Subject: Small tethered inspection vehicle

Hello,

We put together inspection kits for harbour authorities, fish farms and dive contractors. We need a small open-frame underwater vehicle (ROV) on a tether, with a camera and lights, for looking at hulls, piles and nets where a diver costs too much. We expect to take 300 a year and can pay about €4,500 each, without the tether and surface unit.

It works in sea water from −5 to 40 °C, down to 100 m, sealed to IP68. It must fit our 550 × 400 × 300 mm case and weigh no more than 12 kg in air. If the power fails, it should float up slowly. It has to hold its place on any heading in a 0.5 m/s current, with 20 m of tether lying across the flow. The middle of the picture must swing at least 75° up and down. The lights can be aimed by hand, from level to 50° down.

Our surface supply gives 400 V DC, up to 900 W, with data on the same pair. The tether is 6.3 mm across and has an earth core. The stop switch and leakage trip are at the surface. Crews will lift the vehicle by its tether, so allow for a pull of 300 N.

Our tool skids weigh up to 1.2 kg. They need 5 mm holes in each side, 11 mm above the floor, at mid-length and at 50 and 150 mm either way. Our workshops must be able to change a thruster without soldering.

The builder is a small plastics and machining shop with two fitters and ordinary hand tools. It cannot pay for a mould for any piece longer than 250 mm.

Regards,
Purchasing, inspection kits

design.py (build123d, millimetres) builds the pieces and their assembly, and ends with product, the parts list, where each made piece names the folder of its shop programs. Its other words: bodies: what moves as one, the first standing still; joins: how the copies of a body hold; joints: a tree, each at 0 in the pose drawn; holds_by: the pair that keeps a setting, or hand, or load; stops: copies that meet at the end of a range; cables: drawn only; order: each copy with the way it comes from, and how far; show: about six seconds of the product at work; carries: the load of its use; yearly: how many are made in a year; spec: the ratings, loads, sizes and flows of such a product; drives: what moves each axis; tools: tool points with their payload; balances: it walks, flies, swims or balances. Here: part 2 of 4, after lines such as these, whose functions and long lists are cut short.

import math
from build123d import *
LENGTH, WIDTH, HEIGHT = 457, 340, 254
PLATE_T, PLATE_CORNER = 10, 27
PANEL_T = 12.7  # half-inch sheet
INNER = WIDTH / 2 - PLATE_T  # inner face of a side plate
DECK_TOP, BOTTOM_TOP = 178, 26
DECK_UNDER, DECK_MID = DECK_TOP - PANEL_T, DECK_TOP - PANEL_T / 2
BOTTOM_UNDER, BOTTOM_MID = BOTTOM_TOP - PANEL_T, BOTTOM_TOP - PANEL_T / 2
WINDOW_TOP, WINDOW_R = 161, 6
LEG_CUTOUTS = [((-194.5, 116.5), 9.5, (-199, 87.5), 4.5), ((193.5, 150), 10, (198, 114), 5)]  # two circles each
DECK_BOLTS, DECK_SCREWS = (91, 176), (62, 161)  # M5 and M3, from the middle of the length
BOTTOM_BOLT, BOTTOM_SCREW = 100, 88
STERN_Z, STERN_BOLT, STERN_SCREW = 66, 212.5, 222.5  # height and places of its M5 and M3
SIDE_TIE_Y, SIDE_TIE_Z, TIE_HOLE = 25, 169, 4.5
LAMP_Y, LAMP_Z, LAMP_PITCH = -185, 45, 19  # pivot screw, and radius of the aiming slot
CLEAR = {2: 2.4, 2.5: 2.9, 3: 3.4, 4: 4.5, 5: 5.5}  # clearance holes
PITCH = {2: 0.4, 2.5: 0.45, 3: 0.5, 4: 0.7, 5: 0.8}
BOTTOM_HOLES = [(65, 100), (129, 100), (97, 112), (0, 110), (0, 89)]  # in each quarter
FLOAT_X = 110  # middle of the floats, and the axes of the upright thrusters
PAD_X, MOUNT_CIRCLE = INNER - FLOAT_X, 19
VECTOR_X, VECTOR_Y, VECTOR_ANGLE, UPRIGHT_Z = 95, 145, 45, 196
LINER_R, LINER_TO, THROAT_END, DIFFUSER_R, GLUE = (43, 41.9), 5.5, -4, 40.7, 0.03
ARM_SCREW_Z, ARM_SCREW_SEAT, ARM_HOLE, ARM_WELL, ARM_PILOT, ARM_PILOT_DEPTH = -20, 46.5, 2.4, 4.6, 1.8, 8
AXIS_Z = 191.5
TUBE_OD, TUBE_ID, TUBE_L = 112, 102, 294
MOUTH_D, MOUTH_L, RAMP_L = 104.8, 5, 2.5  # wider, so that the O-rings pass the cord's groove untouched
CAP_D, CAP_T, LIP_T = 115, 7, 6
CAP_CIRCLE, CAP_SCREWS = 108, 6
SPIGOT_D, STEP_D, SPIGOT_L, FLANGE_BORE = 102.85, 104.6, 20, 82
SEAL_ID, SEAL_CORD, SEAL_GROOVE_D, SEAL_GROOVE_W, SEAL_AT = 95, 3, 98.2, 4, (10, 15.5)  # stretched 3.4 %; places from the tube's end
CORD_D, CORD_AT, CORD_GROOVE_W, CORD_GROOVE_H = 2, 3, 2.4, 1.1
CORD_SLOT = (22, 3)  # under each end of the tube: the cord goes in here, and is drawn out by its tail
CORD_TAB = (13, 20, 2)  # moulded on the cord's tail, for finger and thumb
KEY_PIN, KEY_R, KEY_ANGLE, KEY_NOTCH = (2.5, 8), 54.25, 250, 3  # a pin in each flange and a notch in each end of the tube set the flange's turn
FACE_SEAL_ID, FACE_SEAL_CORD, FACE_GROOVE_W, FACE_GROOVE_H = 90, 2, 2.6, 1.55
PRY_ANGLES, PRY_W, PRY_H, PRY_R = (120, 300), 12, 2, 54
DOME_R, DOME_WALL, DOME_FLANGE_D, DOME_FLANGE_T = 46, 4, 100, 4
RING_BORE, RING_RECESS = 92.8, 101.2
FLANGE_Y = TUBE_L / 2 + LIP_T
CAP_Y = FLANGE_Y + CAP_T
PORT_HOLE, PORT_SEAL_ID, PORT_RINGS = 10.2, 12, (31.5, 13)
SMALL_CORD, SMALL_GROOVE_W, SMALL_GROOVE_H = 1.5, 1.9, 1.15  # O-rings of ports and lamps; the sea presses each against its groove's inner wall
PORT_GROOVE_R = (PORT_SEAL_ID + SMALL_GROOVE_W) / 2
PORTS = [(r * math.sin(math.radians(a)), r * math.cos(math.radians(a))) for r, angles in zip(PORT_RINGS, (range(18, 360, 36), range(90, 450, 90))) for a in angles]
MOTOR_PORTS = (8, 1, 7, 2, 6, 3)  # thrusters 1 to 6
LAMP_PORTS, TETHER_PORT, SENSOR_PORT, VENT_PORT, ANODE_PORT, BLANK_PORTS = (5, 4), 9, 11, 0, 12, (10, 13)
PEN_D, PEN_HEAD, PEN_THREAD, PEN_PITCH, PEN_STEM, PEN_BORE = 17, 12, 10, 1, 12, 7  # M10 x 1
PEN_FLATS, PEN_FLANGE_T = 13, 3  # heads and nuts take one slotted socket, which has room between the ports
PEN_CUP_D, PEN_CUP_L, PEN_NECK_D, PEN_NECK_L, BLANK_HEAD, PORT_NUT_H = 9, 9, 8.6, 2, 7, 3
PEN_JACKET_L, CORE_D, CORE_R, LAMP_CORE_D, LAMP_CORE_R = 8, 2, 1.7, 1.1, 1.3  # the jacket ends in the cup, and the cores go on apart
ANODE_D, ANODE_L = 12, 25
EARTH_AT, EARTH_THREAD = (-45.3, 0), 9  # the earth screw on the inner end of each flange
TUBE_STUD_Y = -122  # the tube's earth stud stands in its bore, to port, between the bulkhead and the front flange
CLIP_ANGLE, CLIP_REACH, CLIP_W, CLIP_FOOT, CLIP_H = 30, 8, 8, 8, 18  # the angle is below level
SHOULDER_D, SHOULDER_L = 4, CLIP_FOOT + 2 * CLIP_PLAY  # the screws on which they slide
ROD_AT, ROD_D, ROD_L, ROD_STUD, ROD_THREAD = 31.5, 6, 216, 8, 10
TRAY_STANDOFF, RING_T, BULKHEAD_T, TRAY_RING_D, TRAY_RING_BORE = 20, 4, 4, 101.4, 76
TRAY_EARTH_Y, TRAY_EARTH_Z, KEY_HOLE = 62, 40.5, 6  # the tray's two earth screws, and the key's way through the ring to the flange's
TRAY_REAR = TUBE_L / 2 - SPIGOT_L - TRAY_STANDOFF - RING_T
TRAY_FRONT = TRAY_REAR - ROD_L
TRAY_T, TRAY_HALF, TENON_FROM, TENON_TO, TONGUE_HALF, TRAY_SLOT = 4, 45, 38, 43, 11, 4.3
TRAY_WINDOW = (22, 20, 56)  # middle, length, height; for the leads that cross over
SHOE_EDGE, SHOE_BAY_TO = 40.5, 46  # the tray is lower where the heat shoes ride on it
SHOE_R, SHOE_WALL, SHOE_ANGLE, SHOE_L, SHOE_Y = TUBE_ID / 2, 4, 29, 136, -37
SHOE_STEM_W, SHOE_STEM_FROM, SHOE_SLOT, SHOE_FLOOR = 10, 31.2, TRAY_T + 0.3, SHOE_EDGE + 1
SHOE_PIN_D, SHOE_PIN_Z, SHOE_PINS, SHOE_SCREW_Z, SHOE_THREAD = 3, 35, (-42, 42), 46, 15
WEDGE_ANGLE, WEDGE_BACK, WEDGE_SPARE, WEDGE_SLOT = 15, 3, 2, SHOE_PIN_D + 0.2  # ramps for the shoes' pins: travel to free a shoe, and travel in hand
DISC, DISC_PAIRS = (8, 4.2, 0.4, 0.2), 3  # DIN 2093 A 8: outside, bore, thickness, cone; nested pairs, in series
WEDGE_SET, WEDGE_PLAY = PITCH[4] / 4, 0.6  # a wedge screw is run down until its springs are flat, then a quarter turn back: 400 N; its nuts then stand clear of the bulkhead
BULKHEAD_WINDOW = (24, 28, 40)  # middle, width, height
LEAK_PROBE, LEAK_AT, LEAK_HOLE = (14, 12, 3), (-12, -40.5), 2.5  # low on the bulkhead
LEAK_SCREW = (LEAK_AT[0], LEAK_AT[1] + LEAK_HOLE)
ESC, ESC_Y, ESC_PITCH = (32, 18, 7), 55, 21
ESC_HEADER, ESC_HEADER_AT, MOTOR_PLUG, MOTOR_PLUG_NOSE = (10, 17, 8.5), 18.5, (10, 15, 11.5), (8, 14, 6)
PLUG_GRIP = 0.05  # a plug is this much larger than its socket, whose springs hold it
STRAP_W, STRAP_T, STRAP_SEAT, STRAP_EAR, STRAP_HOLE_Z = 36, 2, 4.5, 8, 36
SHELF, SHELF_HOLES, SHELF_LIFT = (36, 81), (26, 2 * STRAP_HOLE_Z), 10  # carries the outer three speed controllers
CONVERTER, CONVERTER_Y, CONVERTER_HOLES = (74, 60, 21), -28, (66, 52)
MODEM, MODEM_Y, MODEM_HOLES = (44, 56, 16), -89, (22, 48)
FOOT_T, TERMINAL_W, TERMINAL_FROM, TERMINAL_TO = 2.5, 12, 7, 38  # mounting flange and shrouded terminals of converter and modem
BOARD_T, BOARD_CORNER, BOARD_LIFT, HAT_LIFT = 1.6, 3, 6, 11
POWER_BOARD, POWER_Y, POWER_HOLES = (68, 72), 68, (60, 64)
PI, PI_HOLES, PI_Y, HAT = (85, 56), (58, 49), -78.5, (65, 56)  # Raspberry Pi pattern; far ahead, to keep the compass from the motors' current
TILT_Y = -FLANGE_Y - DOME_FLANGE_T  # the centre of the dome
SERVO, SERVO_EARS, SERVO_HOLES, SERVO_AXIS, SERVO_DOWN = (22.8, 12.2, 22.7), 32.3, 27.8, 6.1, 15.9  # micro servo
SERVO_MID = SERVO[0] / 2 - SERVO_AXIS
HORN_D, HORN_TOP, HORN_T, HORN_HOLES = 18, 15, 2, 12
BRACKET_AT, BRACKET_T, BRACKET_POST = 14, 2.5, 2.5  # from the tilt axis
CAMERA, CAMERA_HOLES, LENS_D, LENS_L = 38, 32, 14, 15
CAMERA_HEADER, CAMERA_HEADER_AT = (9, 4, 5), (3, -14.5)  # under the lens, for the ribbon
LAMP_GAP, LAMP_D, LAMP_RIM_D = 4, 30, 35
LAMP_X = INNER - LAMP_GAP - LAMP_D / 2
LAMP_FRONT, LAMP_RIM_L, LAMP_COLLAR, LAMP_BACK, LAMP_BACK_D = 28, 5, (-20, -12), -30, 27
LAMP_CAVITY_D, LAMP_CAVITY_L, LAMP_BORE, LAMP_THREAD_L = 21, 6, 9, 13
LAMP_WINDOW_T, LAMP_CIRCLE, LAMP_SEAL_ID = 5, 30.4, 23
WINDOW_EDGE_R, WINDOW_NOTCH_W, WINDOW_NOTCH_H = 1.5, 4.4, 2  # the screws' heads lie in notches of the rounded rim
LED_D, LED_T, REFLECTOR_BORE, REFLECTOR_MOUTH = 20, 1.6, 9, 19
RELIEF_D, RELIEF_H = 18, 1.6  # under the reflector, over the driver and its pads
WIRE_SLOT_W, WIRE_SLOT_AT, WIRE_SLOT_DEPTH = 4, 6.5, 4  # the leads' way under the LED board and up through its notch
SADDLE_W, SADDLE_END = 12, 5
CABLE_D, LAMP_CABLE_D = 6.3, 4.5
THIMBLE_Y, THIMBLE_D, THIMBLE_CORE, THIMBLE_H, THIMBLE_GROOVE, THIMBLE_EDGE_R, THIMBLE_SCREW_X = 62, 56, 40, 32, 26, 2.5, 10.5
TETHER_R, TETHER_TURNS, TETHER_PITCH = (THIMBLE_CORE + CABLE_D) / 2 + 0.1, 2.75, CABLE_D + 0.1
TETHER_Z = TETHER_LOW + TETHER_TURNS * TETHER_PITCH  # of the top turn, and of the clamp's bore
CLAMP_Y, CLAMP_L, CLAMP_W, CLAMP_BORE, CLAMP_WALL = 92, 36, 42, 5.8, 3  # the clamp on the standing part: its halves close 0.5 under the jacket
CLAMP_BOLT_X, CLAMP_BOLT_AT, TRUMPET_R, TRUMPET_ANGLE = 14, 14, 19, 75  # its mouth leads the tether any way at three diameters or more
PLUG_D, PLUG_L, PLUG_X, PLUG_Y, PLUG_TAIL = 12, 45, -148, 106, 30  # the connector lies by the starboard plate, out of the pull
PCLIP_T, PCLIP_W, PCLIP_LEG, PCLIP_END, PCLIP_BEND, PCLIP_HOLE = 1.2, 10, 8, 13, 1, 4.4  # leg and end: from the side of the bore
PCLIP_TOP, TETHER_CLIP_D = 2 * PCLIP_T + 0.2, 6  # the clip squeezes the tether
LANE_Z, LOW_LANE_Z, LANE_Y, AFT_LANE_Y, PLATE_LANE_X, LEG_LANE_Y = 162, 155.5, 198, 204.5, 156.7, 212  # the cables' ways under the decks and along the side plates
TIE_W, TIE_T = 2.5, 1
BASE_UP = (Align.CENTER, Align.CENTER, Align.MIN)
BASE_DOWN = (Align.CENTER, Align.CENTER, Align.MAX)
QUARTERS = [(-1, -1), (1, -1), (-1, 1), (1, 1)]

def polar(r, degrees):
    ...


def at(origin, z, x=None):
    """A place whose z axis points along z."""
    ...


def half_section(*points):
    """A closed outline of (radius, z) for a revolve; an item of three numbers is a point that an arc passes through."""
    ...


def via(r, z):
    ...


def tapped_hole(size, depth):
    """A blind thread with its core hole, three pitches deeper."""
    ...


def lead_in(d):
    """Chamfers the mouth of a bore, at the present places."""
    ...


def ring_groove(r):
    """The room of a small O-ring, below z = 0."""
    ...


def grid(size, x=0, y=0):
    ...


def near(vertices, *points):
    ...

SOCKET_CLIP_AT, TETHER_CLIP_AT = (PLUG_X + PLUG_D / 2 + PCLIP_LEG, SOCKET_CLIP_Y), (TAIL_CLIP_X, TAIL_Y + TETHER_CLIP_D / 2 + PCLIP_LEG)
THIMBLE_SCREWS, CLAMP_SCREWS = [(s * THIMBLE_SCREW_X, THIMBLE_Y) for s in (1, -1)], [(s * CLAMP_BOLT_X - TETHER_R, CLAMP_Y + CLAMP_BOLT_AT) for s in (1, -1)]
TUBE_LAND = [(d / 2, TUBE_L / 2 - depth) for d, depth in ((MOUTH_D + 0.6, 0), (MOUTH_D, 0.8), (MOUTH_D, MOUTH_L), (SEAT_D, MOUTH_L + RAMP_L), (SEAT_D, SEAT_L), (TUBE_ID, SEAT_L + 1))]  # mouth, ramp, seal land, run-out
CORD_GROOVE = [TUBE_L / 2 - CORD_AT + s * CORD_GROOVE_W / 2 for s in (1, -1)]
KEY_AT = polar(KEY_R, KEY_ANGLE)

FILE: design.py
def make_tube():
    """The bore between the seal lands is left bare, for the heat shoes and the earth stud."""
    end, r = TUBE_L / 2, MOUTH_D / 2
    land = [*TUBE_LAND[:2], (r, CORD_GROOVE[0]), (r + CORD_GROOVE_H, CORD_GROOVE[0]), (r + CORD_GROOVE_H, CORD_GROOVE[1]), (r, CORD_GROOVE[1]), *TUBE_LAND[2:]]
    with BuildPart() as tube:
        revolve(half_section((TUBE_OD / 2, -end), (TUBE_OD / 2, end), *land, *[(r, -z) for r, z in reversed(land)]), axis=Axis.Z)
        with BuildSketch(Plane.XZ):
            with Locations(*[(0, s * (end - CORD_AT)) for s in (1, -1)]):
                SlotOverall(*CORD_SLOT)
            with Locations(*[(s * KEY_AT[0], s * end) for s in (1, -1)]):
                SlotOverall(2 * KEY_NOTCH, KEY_NOTCH, rotation=90)
        extrude(amount=TUBE_OD / 2, mode=Mode.SUBTRACT)
    return tube.part


CAP_HOLES = [polar(CAP_CIRCLE / 2, 90 + k * 360 / CAP_SCREWS) for k in range(CAP_SCREWS)]
ROD_HOLES = grid((2 * ROD_AT, 2 * ROD_AT))
FLANGE_GROOVES = [(LIP_T + CORD_AT, CORD_GROOVE_W, STEP_D - 2 * CORD_GROOVE_H), *[(LIP_T + z, SEAL_GROOVE_W, SEAL_GROOVE_D) for z in SEAL_AT]]  # depth from the face, width, diameter
FACE_GROOVE_R = (FACE_SEAL_ID + FACE_SEAL_CORD) / 2
ROD_TAP_DEPTH, SPIGOT_END = 7.5, -LIP_T - SPIGOT_L
FLANGE_OUTSIDE = [(SPIGOT_D / 2 - 0.5, SPIGOT_END), (SPIGOT_D / 2, SPIGOT_END + 1.5), (SPIGOT_D / 2, 0.2 - LIP_T - MOUTH_L - RAMP_L), (STEP_D / 2, 0.2 - LIP_T - MOUTH_L), (STEP_D / 2, -LIP_T),
                  (CAP_D / 2, -LIP_T), (CAP_D / 2, 0)]


def pry_notches():
    """Notches in the lip, to lever the flange out."""
    with BuildSketch(Plane.XY.offset(-LIP_T)) as notches:
        with Locations(*[Rot(0, 0, a) * Pos(PRY_R + 5, 0) for a in PRY_ANGLES]):
            RectangleRounded(10, PRY_W, 2.5)
    return notches.sketch


def make_seal_flange():
    with BuildPart() as flange:
        revolve(half_section(*FLANGE_OUTSIDE, (FLANGE_BORE / 2, 0), (FLANGE_BORE / 2, SPIGOT_END)), axis=Axis.Z)
        for z, width, d in FLANGE_GROOVES:
            with BuildSketch(Plane.XY.offset(-z)):
                Circle(CAP_D / 2)
                Circle(d / 2, mode=Mode.SUBTRACT)
            extrude(amount=width / 2, both=True, mode=Mode.SUBTRACT)
        with BuildSketch():
            Circle(FACE_GROOVE_R + FACE_GROOVE_W / 2)
            Circle(FACE_GROOVE_R - FACE_GROOVE_W / 2, mode=Mode.SUBTRACT)
        extrude(amount=-FACE_GROOVE_H, mode=Mode.SUBTRACT)
        extrude(pry_notches(), amount=PRY_H, mode=Mode.SUBTRACT)
        with Locations(*CAP_HOLES):
            Hole(3 / 2)  # M3
        with Locations(KEY_AT):
            Hole(KEY_PIN[0] / 2)
        with Locations(*[at((x, y, SPIGOT_END), (0, 0, -1)) for x, y in ROD_HOLES]):
            tapped_hole(3, ROD_TAP_DEPTH)
        with Locations(at((*EARTH_AT, SPIGOT_END), (0, 0, -1))):
            tapped_hole(4, EARTH_THREAD)
    return flange.part


def make_dome():
    r, z = DOME_R - DOME_WALL, DOME_FLANGE_T
    with BuildPart() as dome:
        revolve(half_section((r + 0.1, 0), (DOME_FLANGE_D / 2, 0), (DOME_FLANGE_D / 2 - 0.05, z), (DOME_R, z), via(polar(DOME_R, 45)[0], z + polar(DOME_R, 45)[1]), (0, z + DOME_R),
                             (0, z + r), via(polar(r, 45)[0], z + polar(r, 45)[1]), (r, z)), axis=Axis.Z)
    return dome.part


CAP_CHAMFER = 0.7


def make_dome_ring():
    with BuildPart() as ring:
        Cylinder(CAP_D / 2, CAP_T, align=BASE_UP)
        chamfer(ring.edges().sort_by(Axis.Z)[-1], CAP_CHAMFER)
        Hole(RING_BORE / 2)
        Cylinder(RING_RECESS / 2, DOME_FLANGE_T, align=BASE_UP, mode=Mode.SUBTRACT)
        with Locations(at((0, 0, 0), (0, 0, -1))):
            lead_in(RING_RECESS)
        with Locations(*CAP_HOLES):
            Hole(CLEAR[3] / 2)
    return ring.part


def make_rear_cap():
    with BuildPart() as cap:
        Cylinder(CAP_D / 2, CAP_T, align=BASE_UP)
        chamfer(cap.edges().sort_by(Axis.Z)[-1], CAP_CHAMFER)
        with Locations(*CAP_HOLES):
            Hole(CLEAR[3] / 2)
        with Locations(*[(x, y, CAP_T) for x, y in PORTS]):
            Hole(PORT_HOLE / 2)
            add(ring_groove(PORT_GROOVE_R), mode=Mode.SUBTRACT)
    return cap.part


PEN_CROWN, PEN_CHAMFER, STEM_CHAMFER = PEN_FLATS / 2 - 0.3, 1.3, 0.7


def port_fitting(head, bore=0, cup=0):
    """A hexagon head and a round seal flange on an M10 x 1 stem."""
    with BuildPart() as fitting:
        revolve(half_section((0, head), (PEN_CROWN, head), (PEN_D / 2, head - PEN_CHAMFER), (PEN_D / 2, 0), (PEN_NECK_D / 2, 0), (PEN_NECK_D / 2, -PEN_NECK_L), (PEN_THREAD / 2, -PEN_NECK_L),
                             (PEN_THREAD / 2, STEM_CHAMFER - PEN_STEM), (PEN_THREAD / 2 - STEM_CHAMFER, -PEN_STEM), (0, -PEN_STEM)), axis=Axis.Z)
        with BuildSketch(Plane.XY.offset(PEN_FLANGE_T)):
            Circle(PEN_D)
            RegularPolygon(PEN_FLATS / 2, 6, major_radius=False, mode=Mode.SUBTRACT)
        extrude(amount=head, mode=Mode.SUBTRACT)
        if bore:
            with Locations((0, 0, head)):
                CounterBoreHole(bore / 2, PEN_CUP_D / 2, cup)
    return fitting.part


def make_penetrator():
    return port_fitting(PEN_HEAD, PEN_BORE, PEN_CUP_L)


def make_blank_plug():
    return port_fitting(BLANK_HEAD)


def make_depth_sensor():
    return port_fitting(BLANK_HEAD + 3)


def make_relief_valve():
    return port_fitting(PEN_HEAD + 4)


def make_anode():
    """A zinc pencil, screwed into a plug, which it protects with the rest of the earthed housing."""
    with BuildPart() as anode:
        add(port_fitting(BLANK_HEAD))
        with Locations((0, 0, BLANK_HEAD)):
            Cylinder(ANODE_D / 2, ANODE_L, align=BASE_UP)
        chamfer(anode.edges().sort_by(Axis.Z)[-1], 1)
    return anode.part


JACKET_Z = PEN_HEAD - PEN_JACKET_L


def cores_at(r):
    return [polar(r, a) for a in (-120, 0, 120)]


def make_potting(cable, core, r):
    """A water block: the jacket ends in the cup, and each core is cast in on its own, with 5 mm of its strands bared and soldered solid."""
    with BuildPart() as resin:
        with Locations((0, 0, PEN_HEAD)):
            Cylinder(PEN_CUP_D / 2 - GLUE, PEN_CUP_L, align=BASE_DOWN)
            Cylinder(PEN_BORE / 2 - GLUE, PEN_HEAD + PEN_STEM, align=BASE_DOWN)
            Hole(cable / 2, PEN_JACKET_L)
        with Locations(*cores_at(r)):
            Hole(core / 2)
    return resin.part


def make_o_ring(bore, cord):
    with BuildPart() as ring:
        Torus((bore + cord) / 2, cord / 2)
    return ring.part


def make_locking_cord():
    """Once round its groove; its tail comes out through the tube's slot and ends in a tab."""
    tail = (TUBE_OD / 2 + 2, -4)
    with BuildPart() as cord:
        with BuildLine() as path:
            ring = CenterArc((0, 0), (MOUTH_D + STEP_D) / 4, -10, -341)
            TangentArc(ring @ 1, tail, tangent=ring % 1)
        with BuildSketch(Plane(ring @ 0, z_dir=ring % 0)):
            Circle(CORD_D / 2)
        sweep(path=path.line)
        with BuildSketch(Plane.XZ.offset(-tail[1])):
            with Locations((TUBE_OD / 2 + 0.5, 0)):
                RectangleRounded(*CORD_TAB[:2], 1, align=(Align.MIN, Align.MAX))
        extrude(amount=CORD_TAB[2] / 2, both=True)
    return cord.part


EARTH_LUG_T, EARTH_LUG_D, EARTH_LUG_L = 1.6, 4.2, 14


def make_earth_lug():
    with BuildPart() as lug:
        with BuildSketch():
            Circle(4)
            Rectangle(8, 4, align=(Align.MIN, Align.CENTER))
            Circle(4.3 / 2, mode=Mode.SUBTRACT)
        extrude(amount=EARTH_LUG_T)
        with Locations(at((EARTH_LUG_L, 0, EARTH_LUG_D / 2), (1, 0, 0))):
            Cylinder(EARTH_LUG_D / 2, 7, align=BASE_DOWN)
            Hole(1.3, 6)
    return lug.part


STUD_L, STUD_FLANGE_D, STUD_FLANGE_T, STUD_NECK = 12, 5.5, 1, 2  # ISO 13918 PT, M4


def make_earth_stud():
    with BuildPart() as stud:
        Cylinder(STUD_FLANGE_D / 2, STUD_FLANGE_T, align=BASE_UP)
        Cylinder(4 / 2 - PITCH[4] / 3, STUD_NECK, align=BASE_UP)
        with Locations((0, 0, STUD_NECK)):
            Cylinder(4 / 2, STUD_L - STUD_NECK, align=BASE_UP)
        chamfer(stud.edges().sort_by(Axis.Z)[-1], 0.4)
    return stud.part


# ================================================================ tray
STRAP_HOLES = [(0, s * STRAP_HOLE_Z) for s in (1, -1)]
SERVO_SCREWS = [TILT_Y + SERVO_MID + s * SERVO_HOLES / 2 for s in (1, -1)]


def tray_threads():
    """Thread: places, as (y, height over the tube's axis)."""
    return {3: grid(CONVERTER_HOLES, CONVERTER_Y) + grid(MODEM_HOLES, MODEM_Y) + grid(POWER_HOLES, POWER_Y) + grid(SHELF_HOLES, ESC_Y) + [(ESC_Y, z) for _, z in STRAP_HOLES],
            2.5: grid(PI_HOLES, PI_Y), 2: [(y, 0) for y in SERVO_SCREWS], 4: [(TRAY_EARTH_Y, s * TRAY_EARTH_Z) for s in (1, -1)]}


def make_tray():
    """The upright plate that carries the electronics and spreads their heat; its tongue carries the servo."""
    ramp = Rot(0, 0, -WEDGE_ANGLE) * Pos((WEDGE_BACK - WEDGE_SPARE) / 2, (WEDGE_SLOT - SHOE_PIN_D) / 2)
    with BuildPart() as tray:
        with BuildSketch() as outline:
            with Locations(((TRAY_REAR + TRAY_FRONT) / 2, 0)):
                Rectangle(ROD_L, 2 * SHOE_EDGE)
            with Locations(((TRAY_REAR + SHOE_BAY_TO) / 2, 0)):
                Rectangle(TRAY_REAR - SHOE_BAY_TO, 2 * TRAY_HALF)
            with Locations(*[(TRAY_REAR, s * (TENON_FROM + TENON_TO) / 2) for s in (1, -1)]):
                Rectangle(2 * RING_T - 1, TENON_TO - TENON_FROM)
            with Locations((TRAY_FRONT, 0)):
                Rectangle(TRAY_FRONT - TILT_Y + 12, 2 * TONGUE_HALF, align=(Align.MAX, Align.CENTER))
            fillet(outline.vertices().group_by(Axis.X)[0], TONGUE_HALF - 0.5)
            with Locations((TILT_Y + SERVO_MID, 0)):
                Rectangle(SERVO[0] + 0.5, SERVO[1] + 0.5, mode=Mode.SUBTRACT)
            with Locations((TRAY_WINDOW[0], 0)):
                RectangleRounded(*TRAY_WINDOW[1:], 4, mode=Mode.SUBTRACT)
            with Locations(*[Pos(SHOE_Y + y, SHOE_PIN_Z) * ramp for y in SHOE_PINS]):
                ramps = SlotCenterToCenter(WEDGE_BACK + WEDGE_SPARE, WEDGE_SLOT, mode=Mode.SUBTRACT)
            mirror(ramps, Plane.XZ, mode=Mode.SUBTRACT)
        extrude(amount=TRAY_T / 2, both=True)
        for size, places in tray_threads().items():
            with Locations(*places):
                Hole(size / 2)
    return tray.part


def make_heat_shoe():
    """A wedge lock: its screw draws it ahead, its pins climb the tray's ramps, and its bare back presses on the tube, which the sea cools. Its slot is filled with heat paste.
    The screw is captive in the bulkhead: undone, it drives the shoe back down the ramps and holds it there."""
    mid = SHOE_R - SHOE_WALL / 2
    with BuildPart() as shoe:
        with BuildSketch() as outline:
            with BuildLine(mode=Mode.PRIVATE):
                arc = CenterArc((0, 0), mid, 90 - SHOE_ANGLE, 2 * SHOE_ANGLE)
            SlotArc(arc, SHOE_WALL)
            with Locations((0, SHOE_STEM_FROM)):
                Rectangle(SHOE_STEM_W, mid - SHOE_STEM_FROM, align=(Align.CENTER, Align.MIN))
            with Locations((0, SHOE_FLOOR)):
                Rectangle(SHOE_SLOT, SHOE_FLOOR, align=(Align.CENTER, Align.MAX), mode=Mode.SUBTRACT)
            fillet(near(outline.vertices(), *[(s * SHOE_STEM_W / 2, SHOE_R - SHOE_WALL) for s in (1, -1)]), 2)
            fillet(outline.vertices().filter_by_position(Axis.Y, SHOE_STEM_FROM - 0.01, SHOE_STEM_FROM + 0.01), 0.5)
        extrude(amount=SHOE_L / 2, both=True)
        with Locations(*[at((0, SHOE_PIN_Z, z), (1, 0, 0)) for z in SHOE_PINS]):
            Cylinder(SHOE_PIN_D / 2, SHOE_STEM_W, mode=Mode.SUBTRACT)
        with Locations(at((0, SHOE_SCREW_Z, -SHOE_L / 2), (0, 0, -1))):
            tapped_hole(4, SHOE_THREAD)
    return shoe.part


SPRING_FREE, SPRING_SET = DISC_PAIRS * (2 * DISC[2] + DISC[3]), DISC_PAIRS * 2 * DISC[2] + WEDGE_SET


def make_wedge_spring():
    """Three nested pairs of disc springs, as they lie unloaded; drawn as one"""
    outer, inner, pair, cone = DISC[0] / 2, DISC[1] / 2, 2 * DISC[2], DISC[3]
    with BuildPart() as stack:
        for k in range(DISC_PAIRS):
            low, high = (inner, outer) if k % 2 else (outer, inner)
            z, flat = k * (pair + cone), 0.15 * (high - low)
            revolve(half_section((low, z), (low + flat, z), (high, z + cone), (high, z + cone + pair), (high - flat, z + cone + pair), (low, z + pair)), axis=Axis.Z)
    return stack.part


def make_tray_ring():
    with BuildPart() as ring:
        with BuildSketch():
            Circle(TRAY_RING_D / 2)
            Circle(TRAY_RING_BORE / 2, mode=Mode.SUBTRACT)
            SlotOverall(2 * TENON_TO + TRAY_SLOT + 0.3, TRAY_SLOT, rotation=90, mode=Mode.SUBTRACT)
            with Locations(*ROD_HOLES):
                Circle(CLEAR[3] / 2, mode=Mode.SUBTRACT)
            with PolarLocations(EARTH_AT[0], 2):
                Circle(KEY_HOLE / 2, mode=Mode.SUBTRACT)
        extrude(amount=RING_T)
    return ring.part


def make_bulkhead():
    """Of metal, as it carries the wedge screws' pull into the end of the tray."""
    with BuildPart() as bulkhead:
        with BuildSketch():
            Circle(TRAY_RING_D / 2)
            SlotOverall(2 * TONGUE_HALF + TRAY_SLOT + 0.3, TRAY_SLOT, rotation=90, mode=Mode.SUBTRACT)
            with Locations((BULKHEAD_WINDOW[0], 0), (-BULKHEAD_WINDOW[0], 0)):
                RectangleRounded(*BULKHEAD_WINDOW[1:], 6, mode=Mode.SUBTRACT)
            with PolarLocations(TRAY_RING_D / 2, 2, 90):  # the wedge screws rise and fall with their shoes
                SlotCenterToCenter(TRAY_RING_D - 2 * (SHOE_SCREW_Z - 1), CLEAR[4], mode=Mode.SUBTRACT)
            with Locations(*ROD_HOLES):
                Circle(CLEAR[3] / 2, mode=Mode.SUBTRACT)
        extrude(amount=BULKHEAD_T)
        with Locations(LEAK_SCREW):
            Hole(2 / 2)  # M2
    return bulkhead.part


ROD_NECK_D, ROD_NECK_L, ROD_CHAMFER = 2.3, 2, 0.4


def make_tray_rod():
    with BuildPart() as rod:
        revolve(half_section((0, 0), (ROD_D / 2, 0), (ROD_D / 2, ROD_L), (ROD_NECK_D / 2, ROD_L), (ROD_NECK_D / 2, ROD_L + ROD_NECK_L), (3 / 2, ROD_L + ROD_NECK_L),
                             (3 / 2, ROD_L + ROD_STUD - ROD_CHAMFER), (3 / 2 - ROD_CHAMFER, ROD_L + ROD_STUD), (0, ROD_L + ROD_STUD)), axis=Axis.Z)  # M3 stud
        with Locations(at((0, 0, 0), (0, 0, -1))):
            tapped_hole(3, ROD_THREAD)
    return rod.part


def make_strap():
    """A cage that holds three speed controllers against the tray or the shelf."""
    with BuildPart() as strap:
        with BuildSketch():
            RectangleRounded(STRAP_W, 3 * ESC_PITCH + 2, 2)
            with Locations(*[(0, k * ESC_PITCH) for k in (-1, 0, 1)]):
                RectangleRounded(ESC[0] - 10, ESC[1] - 5, 3, mode=Mode.SUBTRACT)
        extrude(amount=ESC[2] + STRAP_T)
        with BuildSketch():  # ears for the screws
            RectangleRounded(STRAP_EAR, 2 * STRAP_HOLE_Z + STRAP_EAR, 2)
            Rectangle(STRAP_W, 3 * ESC_PITCH, mode=Mode.SUBTRACT)
        extrude(amount=STRAP_SEAT)
        with Locations(*[(0, k * ESC_PITCH) for k in (-1, 0, 1)]):
            Box(ESC[0] + 0.6, ESC[1] + 0.6, ESC[2], align=BASE_UP, mode=Mode.SUBTRACT)
            Box(STRAP_W, ESC[1] - 3.5, ESC[2], align=BASE_UP, mode=Mode.SUBTRACT)  # ways out for the leads
        with Locations(*STRAP_HOLES):
            Hole(CLEAR[3] / 2)
    return strap.part


def make_shelf():
    with BuildPart() as shelf:
        with BuildSketch():
            RectangleRounded(*SHELF, 4)
        extrude(amount=TRAY_T)
        with Locations(*grid(SHELF_HOLES)):
            Hole(CLEAR[3] / 2)
        with Locations(*STRAP_HOLES):
            Hole(3 / 2)  # M3
    return shelf.part


def circuit_board(size, holes, hole, corner=BOARD_CORNER):
    with BuildPart() as board:
        with BuildSketch():
            RectangleRounded(*size, corner)
            with Locations(*grid(holes)):
                Circle(hole / 2, mode=Mode.SUBTRACT)
        extrude(amount=BOARD_T)
    return board.part


def make_power_board():
    return circuit_board(POWER_BOARD, POWER_HOLES, 3.2)


def make_controller_board():
    return circuit_board(HAT, PI_HOLES, 2.7)


PI_EDGE = PI_HOLES[0] / 2 + 3.5 - PI[0]  # the edge with the sockets, which face astern
JACK_X, JACK_L, NETWORK_AT, USB_AT, PROCESSOR_X = PI_EDGE - 2, 18, (-18, BOARD_T + 5.5), (1, BOARD_T + 4), 2
NETWORK_NOSE, NETWORK_BOOT, USB_NOSE, USB_GRIP = (14, 11.7, 8), (22, 12.5, 8), (12, 12, 4.5), (28, 16, 8)  # RJ45 and USB-A
LATCH_W, LATCH_T, LATCH_LIFT, LATCH_BARB, LATCH_AT = 3.2, 0.8, 0.8, 0.5, 2
INWARD, OUTWARD = (Align.MIN, Align.CENTER, Align.CENTER), (Align.MAX, Align.CENTER, Align.CENTER)


def make_computer():
    jack, latch = JACK_X + JACK_L / 2, NETWORK_NOSE[2] / 2 + LATCH_LIFT + LATCH_T
    with BuildPart() as computer:
        with BuildSketch():
            with Locations((PI_EDGE + PI[0] / 2, 0)):
                RectangleRounded(*PI, 3)
            with Locations(*grid(PI_HOLES)):
                Circle(2.7 / 2, mode=Mode.SUBTRACT)
        extrude(amount=BOARD_T)
        for x, y, size in [(jack, NETWORK_AT[0], (JACK_L, 16, 13.5)), (jack, USB_AT[0], (JACK_L, 14, 16)), (jack, 19, (JACK_L, 14, 16)), (0, -PI_HOLES[1] / 2, (51, 5, 2.4)), (PROCESSOR_X, 0, (15, 15, 5))]:  # network, USB, header, processor
            with Locations((x, y, BOARD_T)):
                Box(*size, align=BASE_UP)
        with Locations((JACK_X, *USB_AT)):
            Box(*USB_NOSE, align=INWARD, mode=Mode.SUBTRACT)
        with Locations((JACK_X, *NETWORK_AT)):
            Box(NETWORK_NOSE[0], NETWORK_NOSE[1] + 0.1, NETWORK_NOSE[2] + 0.1, align=INWARD, mode=Mode.SUBTRACT)
            for start, top in ((0, latch), (LATCH_AT, latch + LATCH_BARB)):  # the latch's channel, and its catch
                with Locations((start, 0, top / 2)):
                    Box(NETWORK_NOSE[0] - start, LATCH_W + 0.2, top + 0.1, align=INWARD, mode=Mode.SUBTRACT)
    return computer.part


def make_network_plug():
    length, under = NETWORK_NOSE[0], NETWORK_NOSE[2] / 2 + LATCH_LIFT
    top = under + LATCH_T
    with BuildPart() as plug:
        Box(*NETWORK_NOSE, align=INWARD)
        Box(*NETWORK_BOOT, align=OUTWARD)
        with BuildSketch(Plane.XZ):  # the latch
            Polygon((length, 0), (length, top), (LATCH_AT + 3, top), (LATCH_AT, top + LATCH_BARB), (LATCH_AT, top), (-5, top), (-5, under), (length - 1.5, under), (length - 1.5, 0), align=None)
        extrude(amount=LATCH_W / 2, both=True)
    return plug.part


def make_camera_plug():
    with BuildPart() as plug:
        Box(*USB_GRIP, align=OUTWARD)
        fillet(plug.edges().filter_by(Axis.X), 2)
        Box(USB_NOSE[0], USB_NOSE[1] + PLUG_GRIP, USB_NOSE[2] + PLUG_GRIP, align=INWARD)
    return plug.part


HEAT_PAD = (25, 25, BOARD_LIFT + 0.5)  # a little thicker than its gap


def make_heat_pad():
    with BuildPart() as pad:
        Box(*HEAT_PAD, align=BASE_UP)
    return pad.part


def flanged_module(size, holes, edges):
    """A potted unit with a mounting flange, and shrouded terminals on its upper (1) or lower (-1) edge."""
    with BuildPart() as module:
        Box(*size, align=BASE_UP)
        fillet(module.edges().filter_by(Axis.Z), 2)
        with Locations(*[(x, y, FOOT_T) for x, y in grid(holes)]):
            Box(9, 9, size[2], align=BASE_UP, mode=Mode.SUBTRACT)
            Hole(CLEAR[3] / 2)
        with Locations(*[(0, s * TERMINAL_TO / 2, TERMINAL_FROM) for s in edges]):
            Box(TERMINAL_W, TERMINAL_TO, size[2] - TERMINAL_FROM, align=BASE_UP)
    return module.part


def make_converter():
    return flanged_module(CONVERTER, CONVERTER_HOLES, [1])


def make_modem():
    return flanged_module(MODEM, MODEM_HOLES, [1, -1])


MOTOR_MOUTH = (-ESC_HEADER_AT - ESC_HEADER[0], 0, ESC_HEADER[2] / 2)


def make_speed_controller():
    """Its board reaches out of the sleeve, and carries the header for the motor's plug."""
    with BuildPart() as module:
        Box(*ESC, align=BASE_UP)
        fillet(module.edges().filter_by(Axis.X), 1.5)
        Box(ESC_HEADER_AT, MOTOR_PLUG_NOSE[1], BOARD_T, align=(Align.MAX, Align.CENTER, Align.MIN))
        with Locations(MOTOR_MOUTH):
            Box(*ESC_HEADER, align=INWARD)
            add(plug_nose(), mode=Mode.SUBTRACT)
    return module.part


def plug_nose(grip=0):
    """Two bevels key it."""
    length, width, height = MOTOR_PLUG_NOSE
    with BuildPart() as nose:
        Box(length, width + grip, height + grip, align=INWARD)
        chamfer(nose.edges().filter_by(Axis.X).group_by(Axis.Z)[0], 1.5)
    return nose.part


def make_motor_plug():
    """Three screw clamps: the bare cores pass the port and its nut, and are clamped in afterwards."""
    length, width, height = MOTOR_PLUG
    under = MOTOR_PLUG_NOSE[2] / 2 + 0.75
    with BuildPart() as plug:
        add(plug_nose(PLUG_GRIP))
        with Locations((0, 0, height / 2 - under)):
            Box(*MOTOR_PLUG, align=OUTWARD)
        with Locations(*[(-length / 2, k * width / 3, height - under) for k in (-1, 0, 1)]):
            Hole(1.8, 3)
    return plug.part


def make_leak_probe():
    with BuildPart() as probe:
        Box(*LEAK_PROBE, align=BASE_UP)
        with Locations((0, LEAK_HOLE)):
            Hole(CLEAR[2] / 2)
    return probe.part


# ---------------------------------------------------------------- camera tilt: z along the tilt axis, 0 on the tray's face; -x is ahead
def make_servo_case():
    top = SERVO[2] - SERVO_DOWN
    with BuildPart() as case:
        with Locations((SERVO_MID, 0, -SERVO_DOWN)):
            Box(*SERVO, align=BASE_UP)
        with BuildSketch():
            with Locations((SERVO_MID, 0)):
                RectangleRounded(SERVO_EARS, SERVO[1], 1)
                with Locations((SERVO_HOLES / 2, 0), (-SERVO_HOLES / 2, 0)):
                    Circle(1.05, mode=Mode.SUBTRACT)
        extrude(amount=2.5)
        with Locations((0, 0, top)):
            Cylinder(5.8, 4, align=BASE_UP)
        with Locations((0, 0, top + 4)):
            Hole(2.45, 6)
    return case.part


HORN_SCREWS = [(0, s * HORN_HOLES / 2) for s in (1, -1)]


def make_servo_output():
    """The splined shaft with its two-armed metal horn."""
    with BuildPart() as output:
        with BuildSketch(Plane.XY.offset(HORN_TOP)):
            SlotOverall(HORN_D, 7, rotation=90)
        extrude(amount=-HORN_T - 1.5)
        with Locations((0, 0, HORN_TOP)):
            Cylinder(2.4, 10, align=BASE_DOWN)
        with Locations(*HORN_SCREWS):
            Hole(2 / 2)  # M2
    return output.part


def on_camera(depth, u=0, v=0):
    """A place in front of the tilt axis, facing ahead, from the middle of the lens."""
    return at((-depth, v, u - TRAY_T / 2), (-1, 0, 0), (0, 0, 1))


CAMERA_AT = BRACKET_AT + BRACKET_T + BRACKET_POST


def make_camera_bracket():
    with BuildPart() as bracket:
        with BuildSketch(Plane(on_camera(BRACKET_AT))):
            RectangleRounded(CAMERA, CAMERA, 2)
        extrude(amount=BRACKET_T)
        with BuildSketch(Plane.XY.offset(HORN_TOP)):  # the cheek on the servo's horn
            Circle(HORN_D / 2)
            Polygon((0, HORN_D / 2), (-BRACKET_AT - 1, 12), (-BRACKET_AT - 1, -12), (0, -HORN_D / 2), align=None)
            with Locations(*HORN_SCREWS):
                Circle(CLEAR[2] / 2, mode=Mode.SUBTRACT)
        extrude(amount=BRACKET_T)
        with Locations(*[on_camera(CAMERA_AT, u, v) for u, v in grid((CAMERA_HOLES, CAMERA_HOLES))]):
            Cylinder(2.6, BRACKET_POST, align=BASE_DOWN)
            Hole(ARM_PILOT / 2, BRACKET_POST + BRACKET_T)
    return bracket.part


def make_camera():
    with BuildPart() as camera:
        add(circuit_board((CAMERA, CAMERA), (CAMERA_HOLES, CAMERA_HOLES), CLEAR[2], 1))
        with Locations((0, 0, BOARD_T)):
            Box(17, 17, 4, align=BASE_UP)
            Cylinder(LENS_D / 2, LENS_L, align=BASE_UP)
            with Locations(CAMERA_HEADER_AT):
                Box(*CAMERA_HEADER, align=BASE_UP)
        with Locations((0, 0, BOARD_T + LENS_L)):
            Cylinder(LENS_D / 2 + 1, 4, align=BASE_DOWN)
            Cone(3, LENS_D / 2 - 1, 1.5, align=BASE_DOWN, mode=Mode.SUBTRACT)
    return camera.part


# ================================================================ lamp
LAMP_HOLES = [polar(LAMP_CIRCLE / 2, 60 + 120 * k) for k in range(3)]
LAMP_GROOVE_R = (LAMP_SEAL_ID + SMALL_CORD) / 2
LAMP_FLOOR = LAMP_FRONT - LAMP_CAVITY_L
LAMP_SIDE_THREAD, LAMP_FLUTES, LAMP_FLUTE_D, LAMP_FLUTE_L = 7, 6, 8, 5

LAMP_FLUTE_AT, WINDOW_THREAD, WINDOW_HOLE = LAMP_BACK_D / 2 + 2, 4, 2.2
LAMP_STEP = (LAMP_RIM_D - LAMP_D) / 2  # rim and collar fall to the waist at 45 degrees
LAMP_WAIST = [(LAMP_RIM_D / 2, LAMP_FRONT - LAMP_RIM_L), (LAMP_D / 2, LAMP_FRONT - LAMP_RIM_L - LAMP_STEP), (LAMP_D / 2, LAMP_COLLAR[1] + LAMP_STEP), (LAMP_RIM_D / 2, LAMP_COLLAR[1])]
LAMP_TAIL = [(LAMP_BACK_D / 2, LAMP_BACK), (LAMP_BACK_D / 2, LAMP_COLLAR[0]), (LAMP_RIM_D / 2 - 1, LAMP_COLLAR[0]), (LAMP_RIM_D / 2, LAMP_COLLAR[0] + 1)]


def make_lamp_body():
    r, rim = LAMP_D / 2, LAMP_RIM_D / 2
    with BuildPart() as body:
        revolve(half_section((0, LAMP_FRONT), (rim, LAMP_FRONT), *LAMP_WAIST, *reversed(LAMP_TAIL), (0, LAMP_BACK)), axis=Axis.Z)
        with Locations((0, 0, LAMP_FRONT)):
            CounterBoreHole(LAMP_BORE / 2, LAMP_CAVITY_D / 2, LAMP_CAVITY_L)
            lead_in(LAMP_CAVITY_D)
            add(ring_groove(LAMP_GROOVE_R), mode=Mode.SUBTRACT)
        with BuildSketch(Plane.XY.offset(LAMP_FLOOR)):
            SlotCenterPoint((-WIRE_SLOT_AT / 2, 0), (0, 0), WIRE_SLOT_W)
        extrude(amount=-WIRE_SLOT_DEPTH, mode=Mode.SUBTRACT)
        with Locations(at((0, 0, LAMP_BACK), (0, 0, -1))):
            Hole(PEN_THREAD / 2, LAMP_THREAD_L)  # M10 x 1
            add(ring_groove(PORT_GROOVE_R), mode=Mode.SUBTRACT)
        with BuildSketch(Plane.XY.offset(LAMP_BACK)):
            with PolarLocations(LAMP_FLUTE_AT, LAMP_FLUTES):
                Circle(LAMP_FLUTE_D / 2)
        extrude(amount=LAMP_FLUTE_L, mode=Mode.SUBTRACT)
        with Locations(*[(x, y, LAMP_FRONT) for x, y in LAMP_HOLES]):
            tapped_hole(2, WINDOW_THREAD)
        with Locations(*[at((r, 0, z), (1, 0, 0)) for z in (0, LAMP_PITCH)]):
            tapped_hole(3, LAMP_SIDE_THREAD)
    return body.part


def window_notches():
    with BuildSketch(Plane.XY.offset(LAMP_WINDOW_T)) as notches:
        for x, y in LAMP_HOLES:
            SlotCenterPoint((1.2 * x, 1.2 * y), (x, y), WINDOW_NOTCH_W)
    return notches.sketch


def make_lamp_window():
    with BuildPart() as window:
        Cylinder(LAMP_RIM_D / 2, LAMP_WINDOW_T, align=BASE_UP)
        fillet(window.edges().sort_by(Axis.Z)[-1], WINDOW_EDGE_R)
        extrude(window_notches(), amount=-WINDOW_NOTCH_H, mode=Mode.SUBTRACT)
        with Locations(*LAMP_HOLES):
            Hole(WINDOW_HOLE / 2)
    return window.part


REFLECTOR_D, REFLECTOR_H, REFLECTOR_LAND = LAMP_CAVITY_D - 0.2, LAMP_CAVITY_L - LED_T - 0.1, RELIEF_H + 0.7


def make_reflector():
    """Only its skirt stands on the LED board, on the rim that is free of copper."""
    with BuildPart() as reflector:
        revolve(half_section((REFLECTOR_BORE / 2, RELIEF_H), (RELIEF_D / 2, RELIEF_H), (RELIEF_D / 2, 0), (REFLECTOR_D / 2, 0), (REFLECTOR_D / 2, REFLECTOR_H), (REFLECTOR_MOUTH / 2, REFLECTOR_H),
                             (REFLECTOR_BORE / 2, REFLECTOR_LAND)), axis=Axis.Z)
    return reflector.part


def make_led_module():
    with BuildPart() as led:
        with BuildSketch():
            Circle(LED_D / 2)
            with Locations((-LED_D / 2, 0)):  # notch for the leads
                SlotCenterToCenter(LED_D - 2 * WIRE_SLOT_AT - 2, WIRE_SLOT_W, mode=Mode.SUBTRACT)
        extrude(amount=LED_T)
        with Locations((0, 0, LED_T)):
            Box(5, 5, 1, align=BASE_UP)  # emitter
            Cylinder(2.2, 2.8, align=BASE_UP)
            with Locations((6.5, 0)):
                Box(3, 5, 1.1, align=BASE_UP)  # driver
    return led.part


def make_lamp_saddle():
    with BuildPart() as saddle:
        with BuildSketch(Plane.XY.offset(-SADDLE_END)):
            with Locations((LAMP_D / 2 + LAMP_GAP, 0)):
                Rectangle(8, SADDLE_W, align=(Align.MAX, Align.CENTER))
            Circle(LAMP_D / 2, mode=Mode.SUBTRACT)
        extrude(amount=LAMP_PITCH + SADDLE_END + 3.5)
        with Locations((0, 0, LAMP_WAIST[1][1] - 0.3)):  # clear of the rim's cone
            Cone(LAMP_D / 2, LAMP_RIM_D / 2, LAMP_STEP, align=BASE_UP, mode=Mode.SUBTRACT)
        with Locations(*[at((LAMP_D / 2, 0, z), (1, 0, 0)) for z in (0, LAMP_PITCH)]):
            Hole(CLEAR[3] / 2)
    return saddle.part


# ================================================================ tether anchor and ties
THIMBLE_HOLES = [(x, y - THIMBLE_Y) for x, y in THIMBLE_SCREWS]
CLAMP_H = TETHER_Z - BOTTOM_TOP


def make_thimble():
    """A bollard: two screws keep it from turning."""
    with BuildPart() as thimble:
        Cylinder(THIMBLE_CORE / 2, THIMBLE_GROOVE, align=BASE_UP)
        with Locations((0, 0, THIMBLE_H)):
            Cylinder(THIMBLE_D / 2, THIMBLE_H - THIMBLE_GROOVE, align=BASE_DOWN)
        fillet(thimble.edges().filter_by(GeomType.CIRCLE).group_by(SortBy.RADIUS)[-1], THIMBLE_EDGE_R)
        with Locations(*THIMBLE_HOLES):
            Hole(CLEAR[4] / 2)
    return thimble.part


def make_tether_clamp():
    """One of two like halves, which hold the tether so that its turns cannot slacken; z runs aft along the tether, and the halves meet at y = 0."""
    r, side, heel, ear = CLAMP_BORE / 2, CLAMP_W / 2, CLAMP_BOLT_X - 4.5, CLAMP_BOLT_AT - 4
    throat = CLAMP_L - polar(TRUMPET_R, TRUMPET_ANGLE)[1]
    flare = lambda a: (r + TRUMPET_R - polar(TRUMPET_R, a)[0], throat + polar(TRUMPET_R, a)[1])
    with BuildPart() as half:
        with BuildSketch(Plane.XZ) as plan:
            Polygon((-heel, 0), (heel, 0), (side, ear), (side, CLAMP_L), (-side, CLAMP_L), (-side, ear), align=None)
            fillet(plan.vertices(), CLAMP_WALL)
        extrude(amount=CLAMP_H)
        with BuildSketch(Plane.XZ.offset(CLAMP_H)):  # cored out behind the bore
            with Locations((0, CLAMP_WALL)):
                RectangleRounded(2 * heel - CLAMP_WALL, throat, CLAMP_WALL, align=(Align.CENTER, Align.MIN))
        extrude(amount=r + CLAMP_WALL - CLAMP_H, mode=Mode.SUBTRACT)
        revolve(half_section((0, 0), (r + 1, 0), (r, 1.5), (r, throat), via(*flare(TRUMPET_ANGLE / 2)), flare(TRUMPET_ANGLE), (0, CLAMP_L)), axis=Axis.Z, mode=Mode.SUBTRACT)
        with Locations(*[at((s * CLAMP_BOLT_X, 0, CLAMP_BOLT_AT), (0, 1, 0)) for s in (1, -1)]):
            Hole(CLEAR[4] / 2)
    return half.part


def make_tether_socket():
    """On the surface tether, which is live: its contacts lie out of a finger's reach."""
    with BuildPart() as socket:
        revolve(half_section((0, 0), (PLUG_D / 2, 0), (PLUG_D / 2, PLUG_L - 16), (8, PLUG_L - 15), (8, PLUG_L), (5, PLUG_L), (5, PLUG_L - 8), (0, PLUG_L - 8)), axis=Axis.Z)
    return socket.part


def make_tether_plug():
    """On the vehicle's own lead, which is dead when it is drawn."""
    with BuildPart() as plug:
        revolve(half_section((0, PLUG_L - 8), (4.95, PLUG_L - 8), (4.95, PLUG_L), (PLUG_D / 2, PLUG_L), (PLUG_D / 2, PLUG_L + PLUG_TAIL - 10), (4, PLUG_L + PLUG_TAIL), (0, PLUG_L + PLUG_TAIL)), axis=Axis.Z)
    return plug.part


def make_p_clip(d):
    """A band round a cable or plug of diameter d, which runs along y; the screw is toward +x."""
    r, b, end = (d + PCLIP_T) / 2, PCLIP_BEND + PCLIP_T / 2, d / 2 + PCLIP_END
    loop_z, leg_z = r + PCLIP_T / 2, PCLIP_TOP - PCLIP_T / 2
    fall = math.degrees(math.asin((loop_z - leg_z - b) / (r + b)))
    bend_x = polar(r + b, fall)[0]
    with BuildPart() as clip:
        with BuildLine(Plane.XZ) as path:
            Line((end, PCLIP_T / 2), (0, PCLIP_T / 2))
            CenterArc((0, loop_z), r, -90, -270 - fall)
            CenterArc((bend_x, leg_z + b), b, 180 - fall, 90 + fall)
            Line((bend_x, leg_z), (end, leg_z))
        with BuildSketch(Plane(origin=(end, 0, PCLIP_T / 2), x_dir=(0, 1, 0), z_dir=(-1, 0, 0))):
            Rectangle(PCLIP_W, PCLIP_T)
        sweep(path=path.line)
        with Locations((d / 2 + PCLIP_LEG, 0)):
            Cylinder(PCLIP_HOLE / 2, 2 * PCLIP_TOP, mode=Mode.SUBTRACT)
        fillet(clip.edges().filter_by(Axis.Z).group_by(Axis.X)[-1], 0.4 * PCLIP_W)
    return clip.part


def make_cable_tie(loop, head):
    """A tie drawn tight along the inner outline loop, with its head at head."""
    with BuildPart() as tie:
        with BuildSketch():
            inside = Polygon(*loop, align=None)
            offset(amount=TIE_T)
            add(inside, mode=Mode.SUBTRACT)
        extrude(amount=TIE_W / 2, both=True)
        with Locations(head):
            Box(4, 4, 4.5)
    return tie.part


def make_panel_tie(reach):
    """Through a hole that lies reach behind the panel's edge, and round the lamp cables."""
    back, top = reach - 1.2, PANEL_T + LAMP_CABLE_D + 0.3
    return make_cable_tie([(0, 0), (back, 0), (back, top), (0, top)], (back, top + 2.2))


SIDE_BUNDLE = (10, 9)  # the cables' room inside the side plate: inward, and below the window's edge


def make_side_tie():
    top = SIDE_TIE_Z - WINDOW_TOP - 1.2
    return make_cable_tie([(PLATE_T, 0), (PLATE_T, top), (0, top), (-SIDE_BUNDLE[0], top - 3), (-SIDE_BUNDLE[0], -SIDE_BUNDLE[1]), (0, -SIDE_BUNDLE[1])], (-SIDE_BUNDLE[0] / 2, -SIDE_BUNDLE[1] - 2.2))


def make_deck_tie():
    """Down through a pair of holes, and round the four cables under the rear deck; drawn in (y, z) of the vehicle."""
    r = CABLE_D / 2 + 0.1
    fore, aft, low = LANE_Y - r, AFT_LANE_Y + r, LOW_LANE_Z - r
    return make_cable_tie([(fore, DECK_TOP), (fore, low), (aft, low), (aft, DECK_TOP)], ((fore + aft) / 2, low - 2.2))


def make_leg_tie():
    """Through the cut-out, round the leg's aft edge and over the vehicle's lead; drawn in (x, y) of the vehicle."""
    (y, _), r = LEG_CUTOUTS[1][:2]
    fore, aft, over = y + r - 0.8, LENGTH / 2, CABLE_D + 0.2 - INNER
    return make_cable_tie([(-WIDTH / 2, fore), (-INNER, fore), (over, LEG_LANE_Y - 2.5), (over, LEG_LANE_Y + 2.5), (-INNER, aft), (-WIDTH / 2, aft)], (over + 2.2, LEG_LANE_Y))


# ================================================================ standard parts
HEADS = {2: (3.8, 1.5), 2.5: (4.5, 2), 3: (5.5, 2.5), 4: (7, 3)}  # ISO 4762: head diameter, key
BUTTONS = {3: (5.7, 1.65, 2), 5: (9.5, 2.75, 3)}  # ISO 7380: head diameter, height, key


def hexagon(flats, z):
    with BuildSketch(Plane.XY.offset(z)) as sketch:
        RegularPolygon(flats / 2, 6, major_radius=False)
    return sketch.sketch


def make_cap_screw(size, length):
    d, key = HEADS[size]
    with BuildPart() as screw:
        Cylinder(d / 2, size, align=BASE_UP)
        chamfer(screw.edges().sort_by(Axis.Z)[-1], size / 10)
        Cylinder(size / 2, length, align=BASE_DOWN)
        extrude(hexagon(key, size), amount=-0.55 * size, mode=Mode.SUBTRACT)
    return screw.part


def make_button_screw(size, length):
    d, h, key = BUTTONS[size]
    with BuildPart() as screw:
        revolve(half_section((0, -length), (size / 2, -length), (size / 2, 0), (d / 2, 0), (d / 2, 0.15 * h), via(0.37 * d, 0.68 * h), (0.22 * d, h), (0, h)), axis=Axis.Z)
        extrude(hexagon(key, h), amount=-0.6 * h, mode=Mode.SUBTRACT)
    return screw.part


def make_tapping_screw(size, length):
    r, h = 0.95 * size, 0.83 * size
    with BuildPart() as screw:
        revolve(half_section((0, -length), (0.1 * size, -length), (size / 2, 0.8 * size - length), (size / 2, 0), (r, 0), (r, 0.55 * h), (0.65 * r, h), (0, h)), axis=Axis.Z)
        with Locations((0, 0, h)):
            Box(size, size / 5, h, mode=Mode.SUBTRACT)
            Box(size / 5, size, h, mode=Mode.SUBTRACT)
    return screw.part


def make_set_screw(size, length):
    with BuildPart() as screw:
        Cylinder(size / 2, length, align=BASE_DOWN)
        chamfer(screw.edges().sort_by(Axis.Z)[0], 0.35)
        extrude(hexagon(size / 2, 0), amount=-1.2, mode=Mode.SUBTRACT)
    return screw.part


SHOULDER_NECK, SHOULDER_THREAD = 1.5, 7


def make_shoulder_screw():
    with BuildPart() as screw:
        revolve(half_section((0, -SHOULDER_THREAD), (1.2, -SHOULDER_THREAD), (3 / 2, 0.3 - SHOULDER_THREAD), (3 / 2, -SHOULDER_NECK), (1.1, -SHOULDER_NECK), (1.1, 0), (SHOULDER_D / 2, 0), (SHOULDER_D / 2, SHOULDER_L),
                             (3.5, SHOULDER_L), (3.5, SHOULDER_L + 2.7), (3.2, SHOULDER_L + 3), (0, SHOULDER_L + 3)), axis=Axis.Z)
        extrude(hexagon(2, SHOULDER_L + 3), amount=-1.5, mode=Mode.SUBTRACT)
    return screw.part


def make_spring_pin(d, length):
    with BuildPart() as pin:
        Cylinder(d / 2, length, align=BASE_DOWN)
        chamfer(pin.edges().filter_by(GeomType.CIRCLE), 0.1 * d)
        Hole(0.3 * d)
        Box(d, 0.12 * d, length, align=(Align.MIN, Align.CENTER, Align.MAX), mode=Mode.SUBTRACT)
    return pin.part


TOOTHED_T, ANODE_WASHER = 0.5, (10.5, 18, 0.9)  # DIN 6798 A
NUT_H, THIN_NUT_H = 3.2, 2  # M4


def make_toothed_washer(bore, d, thickness):
    with BuildPart() as washer:
        with BuildSketch():
            Circle(d / 2)
            Circle(bore / 2, mode=Mode.SUBTRACT)
            with PolarLocations(d / 2, round(d)):
                Rectangle((d - bore) / 2, 0.8, mode=Mode.SUBTRACT)
        extrude(amount=thickness)
    return washer.part


def make_sleeve(bore, d, length, align=BASE_DOWN):
    """A threaded insert or a washer."""
    with BuildPart() as sleeve:
        Cylinder(d / 2, length, align=align)
        Hole(bore / 2)
    return sleeve.part


def make_nut(size, flats, height):
    with BuildPart() as nut:
        extrude(hexagon(flats, 0), amount=height)
        Hole(size / 2)
    return nut.part


STANDOFFS = {"Tray standoff": (3, TRAY_STANDOFF, 6), "Power board standoff": (3, BOARD_LIFT, 4), "Shelf standoff": (3, SHELF_LIFT, 4), "Computer standoff": (2.5, BOARD_LIFT, 3),
             "Controller standoff": (2.5, HAT_LIFT, 6)}  # thread, length, stud; no stud comes through the tray


def make_standoff(size, length, stud):
    with BuildPart() as standoff:
        extrude(hexagon(size + 2.5, 0), amount=length)
        Cylinder(size / 2, stud, align=BASE_DOWN)
        with Locations((0, 0, length)):
            Hole(size / 2, min(length - 1, 8))
    return standoff.part


# ================================================================ places
def on_plate(side, y, z, depth=0):
    """On the outer face of a side plate, facing outward."""
    return at((side * (WIDTH / 2 - depth), y, z), (side, 0, 0))


def on_tube(end, y, turn=0):
    """On the tube's axis, facing out of the front (-1) or rear (1) end."""
    return at((0, end * y, AXIS_Z), (0, end, 0), (-end, 0, 0)) * Rot(0, 0, turn)


def on_tray(side, y, z=0, lift=0):
    """On the port (1) or starboard (-1) face of the tray, y up."""
    return at((side * (TRAY_T / 2 + lift), y, AXIS_Z + z), (side, 0, 0), (0, side, 0))


def port(k, y=CAP_Y, way=1):
    return at((PORTS[k][0], y, AXIS_Z + PORTS[k][1]), (0, way, 0))


def down(x, y, z):
    return at((x, y, z), (0, 0, -1))


SIDES = (-1, 1)
tail_x, tail_y = polar(1, 90 - VECTOR_ANGLE)
THRUSTERS = [at((sx * VECTOR_X, sy * VECTOR_Y, DECK_UNDER - PAD_X), (-sx * tail_x, sy * tail_y, 0), (0, 0, 1)) for sx, sy in QUARTERS] + [at((s * FLOAT_X, 0, UPRIGHT_Z), (0, 0, 1), (s, 0, 0)) for s in SIDES]
RIGHT_HANDED, LEFT_HANDED = (0, 1, 4), (2, 3, 5)
DECKS = [Pos(0, 0, DECK_MID) * turn for turn in (Rot(0, 0, 180), Rot(180, 0, 0), Rot(0, 180, 0), Rot(0, 0, 0))]
FLOATS = [Pos(sx * FLOAT_X, 0, DECK_TOP) * Rot(0, 0, 90 - 90 * sy) for sx, sy in QUARTERS]
LAMPS = [at((s * LAMP_X, LAMP_Y, LAMP_Z), (0, -1, 0), (s, 0, 0)) for s in SIDES]
CLIPS = [on_tube(end, CAP_Y, a) * Pos(CAP_CIRCLE / 2, 0) for end in SIDES for a in (-CLIP_ANGLE, 180 + CLIP_ANGLE)]
FRAME_BOLTS = [(s, sy * y, z) for s in SIDES for sy in SIDES for y, z in [*((y, DECK_MID) for y in DECK_BOLTS), (BOTTOM_BOLT, BOTTOM_MID)]] + [(s, STERN_BOLT, STERN_Z) for s in SIDES]
FRAME_SCREWS = [(s, sy * y, z) for s in SIDES for sy in SIDES for y, z in [*((y, DECK_MID) for y in DECK_SCREWS), (BOTTOM_SCREW, BOTTOM_MID)]] + [(s, STERN_SCREW, STERN_Z) for s in SIDES]
CABLE_PORTS = [*MOTOR_PORTS, TETHER_PORT, *LAMP_PORTS]
PENETRATORS = [port(k) for k in CABLE_PORTS] + [lamp * down(0, 0, LAMP_BACK) for lamp in LAMPS]
FLANGE_EARTHS = [on_tube(-end, SPIGOT_L - TUBE_L / 2) * Rot(0, 0, 180) * Pos(EARTH_AT) for end in (1, -1)]
EARTH_SEATS = [FLANGE_EARTHS[0], on_tray(1, TRAY_EARTH_Y, -TRAY_EARTH_Z), on_tray(1, TRAY_EARTH_Y, TRAY_EARTH_Z), FLANGE_EARTHS[1]]  # screws: rear flange, tray below and above, front flange
EARTH_STUDS = [on_tube(-1, -FLANGE_Y), at((TUBE_ID / 2 - 0.04, TUBE_STUD_Y, AXIS_Z), (-1, 0, 0), (0, 0, 1))]  # the middle of the cap, and the tube
SCREW_TURNS, STUD_TURNS = [(60,), (0,), (180, 0), (60,)], [(135, 225), (0, 180)]  # of the lugs on each
STUD_SEAT = STUD_FLANGE_T + NUT_H
STUD_TOP = STUD_SEAT + 2 * EARTH_LUG_T
EARTH_LUGS = [seat * Pos(0, 0, first + k * EARTH_LUG_T) * Rot(0, 0, turn) for seats, all_turns, first in ((EARTH_SEATS, SCREW_TURNS, TOOTHED_T), (EARTH_STUDS, STUD_TURNS, STUD_SEAT))
              for seat, turns in zip(seats, all_turns) for k, turn in enumerate(turns)]
BULKHEAD_FACE = on_tube(-1, BULKHEAD_T - TRAY_FRONT)
SHOES = [on_tube(1, SHOE_Y, turn) for turn in (0, 180)]
WEDGES = [BULKHEAD_FACE * Pos(0, s * SHOE_SCREW_Z) for s in SIDES]
CONNECTOR = at((PLUG_X, PLUG_Y, BOTTOM_TOP + PLUG_D / 2 + PCLIP_T), (0, 1, 0))
CLAMPS = [at((-TETHER_R, CLAMP_Y, TETHER_Z), (0, 1, 0), (s, 0, 0)) for s in SIDES]
TILT = on_tray(1, TILT_Y)
POWER = on_tray(1, POWER_Y, 0, BOARD_LIFT) * Rot(0, 0, 180)
COMPUTER = on_tray(-1, PI_Y, 0, BOARD_LIFT)
CONTROLLER = COMPUTER * Pos(0, 0, BOARD_T + HAT_LIFT)
LAYERS = (0, SHELF_LIFT + TRAY_T)  # on the tray, and on the shelf
ESC_AT = [(layer, row) for row in (1, 0, -1) for layer in (1, 0)]  # for thrusters 1 to 6
ESCS = [on_tray(-1, ESC_Y, row * ESC_PITCH, LAYERS[layer]) for layer, row in ESC_AT]
PANEL_TIES = [(s * BOTTOM_HOLES[2][0]) for s in SIDES]
ANCHOR_BOLTS = [*((*p, BOTTOM_TOP + THIMBLE_H) for p in THIMBLE_SCREWS), *((*p, TETHER_Z + CLAMP_H) for p in CLAMP_SCREWS), (*SOCKET_CLIP_AT, BOTTOM_TOP + PCLIP_TOP)]
WASHER_T = 0.8
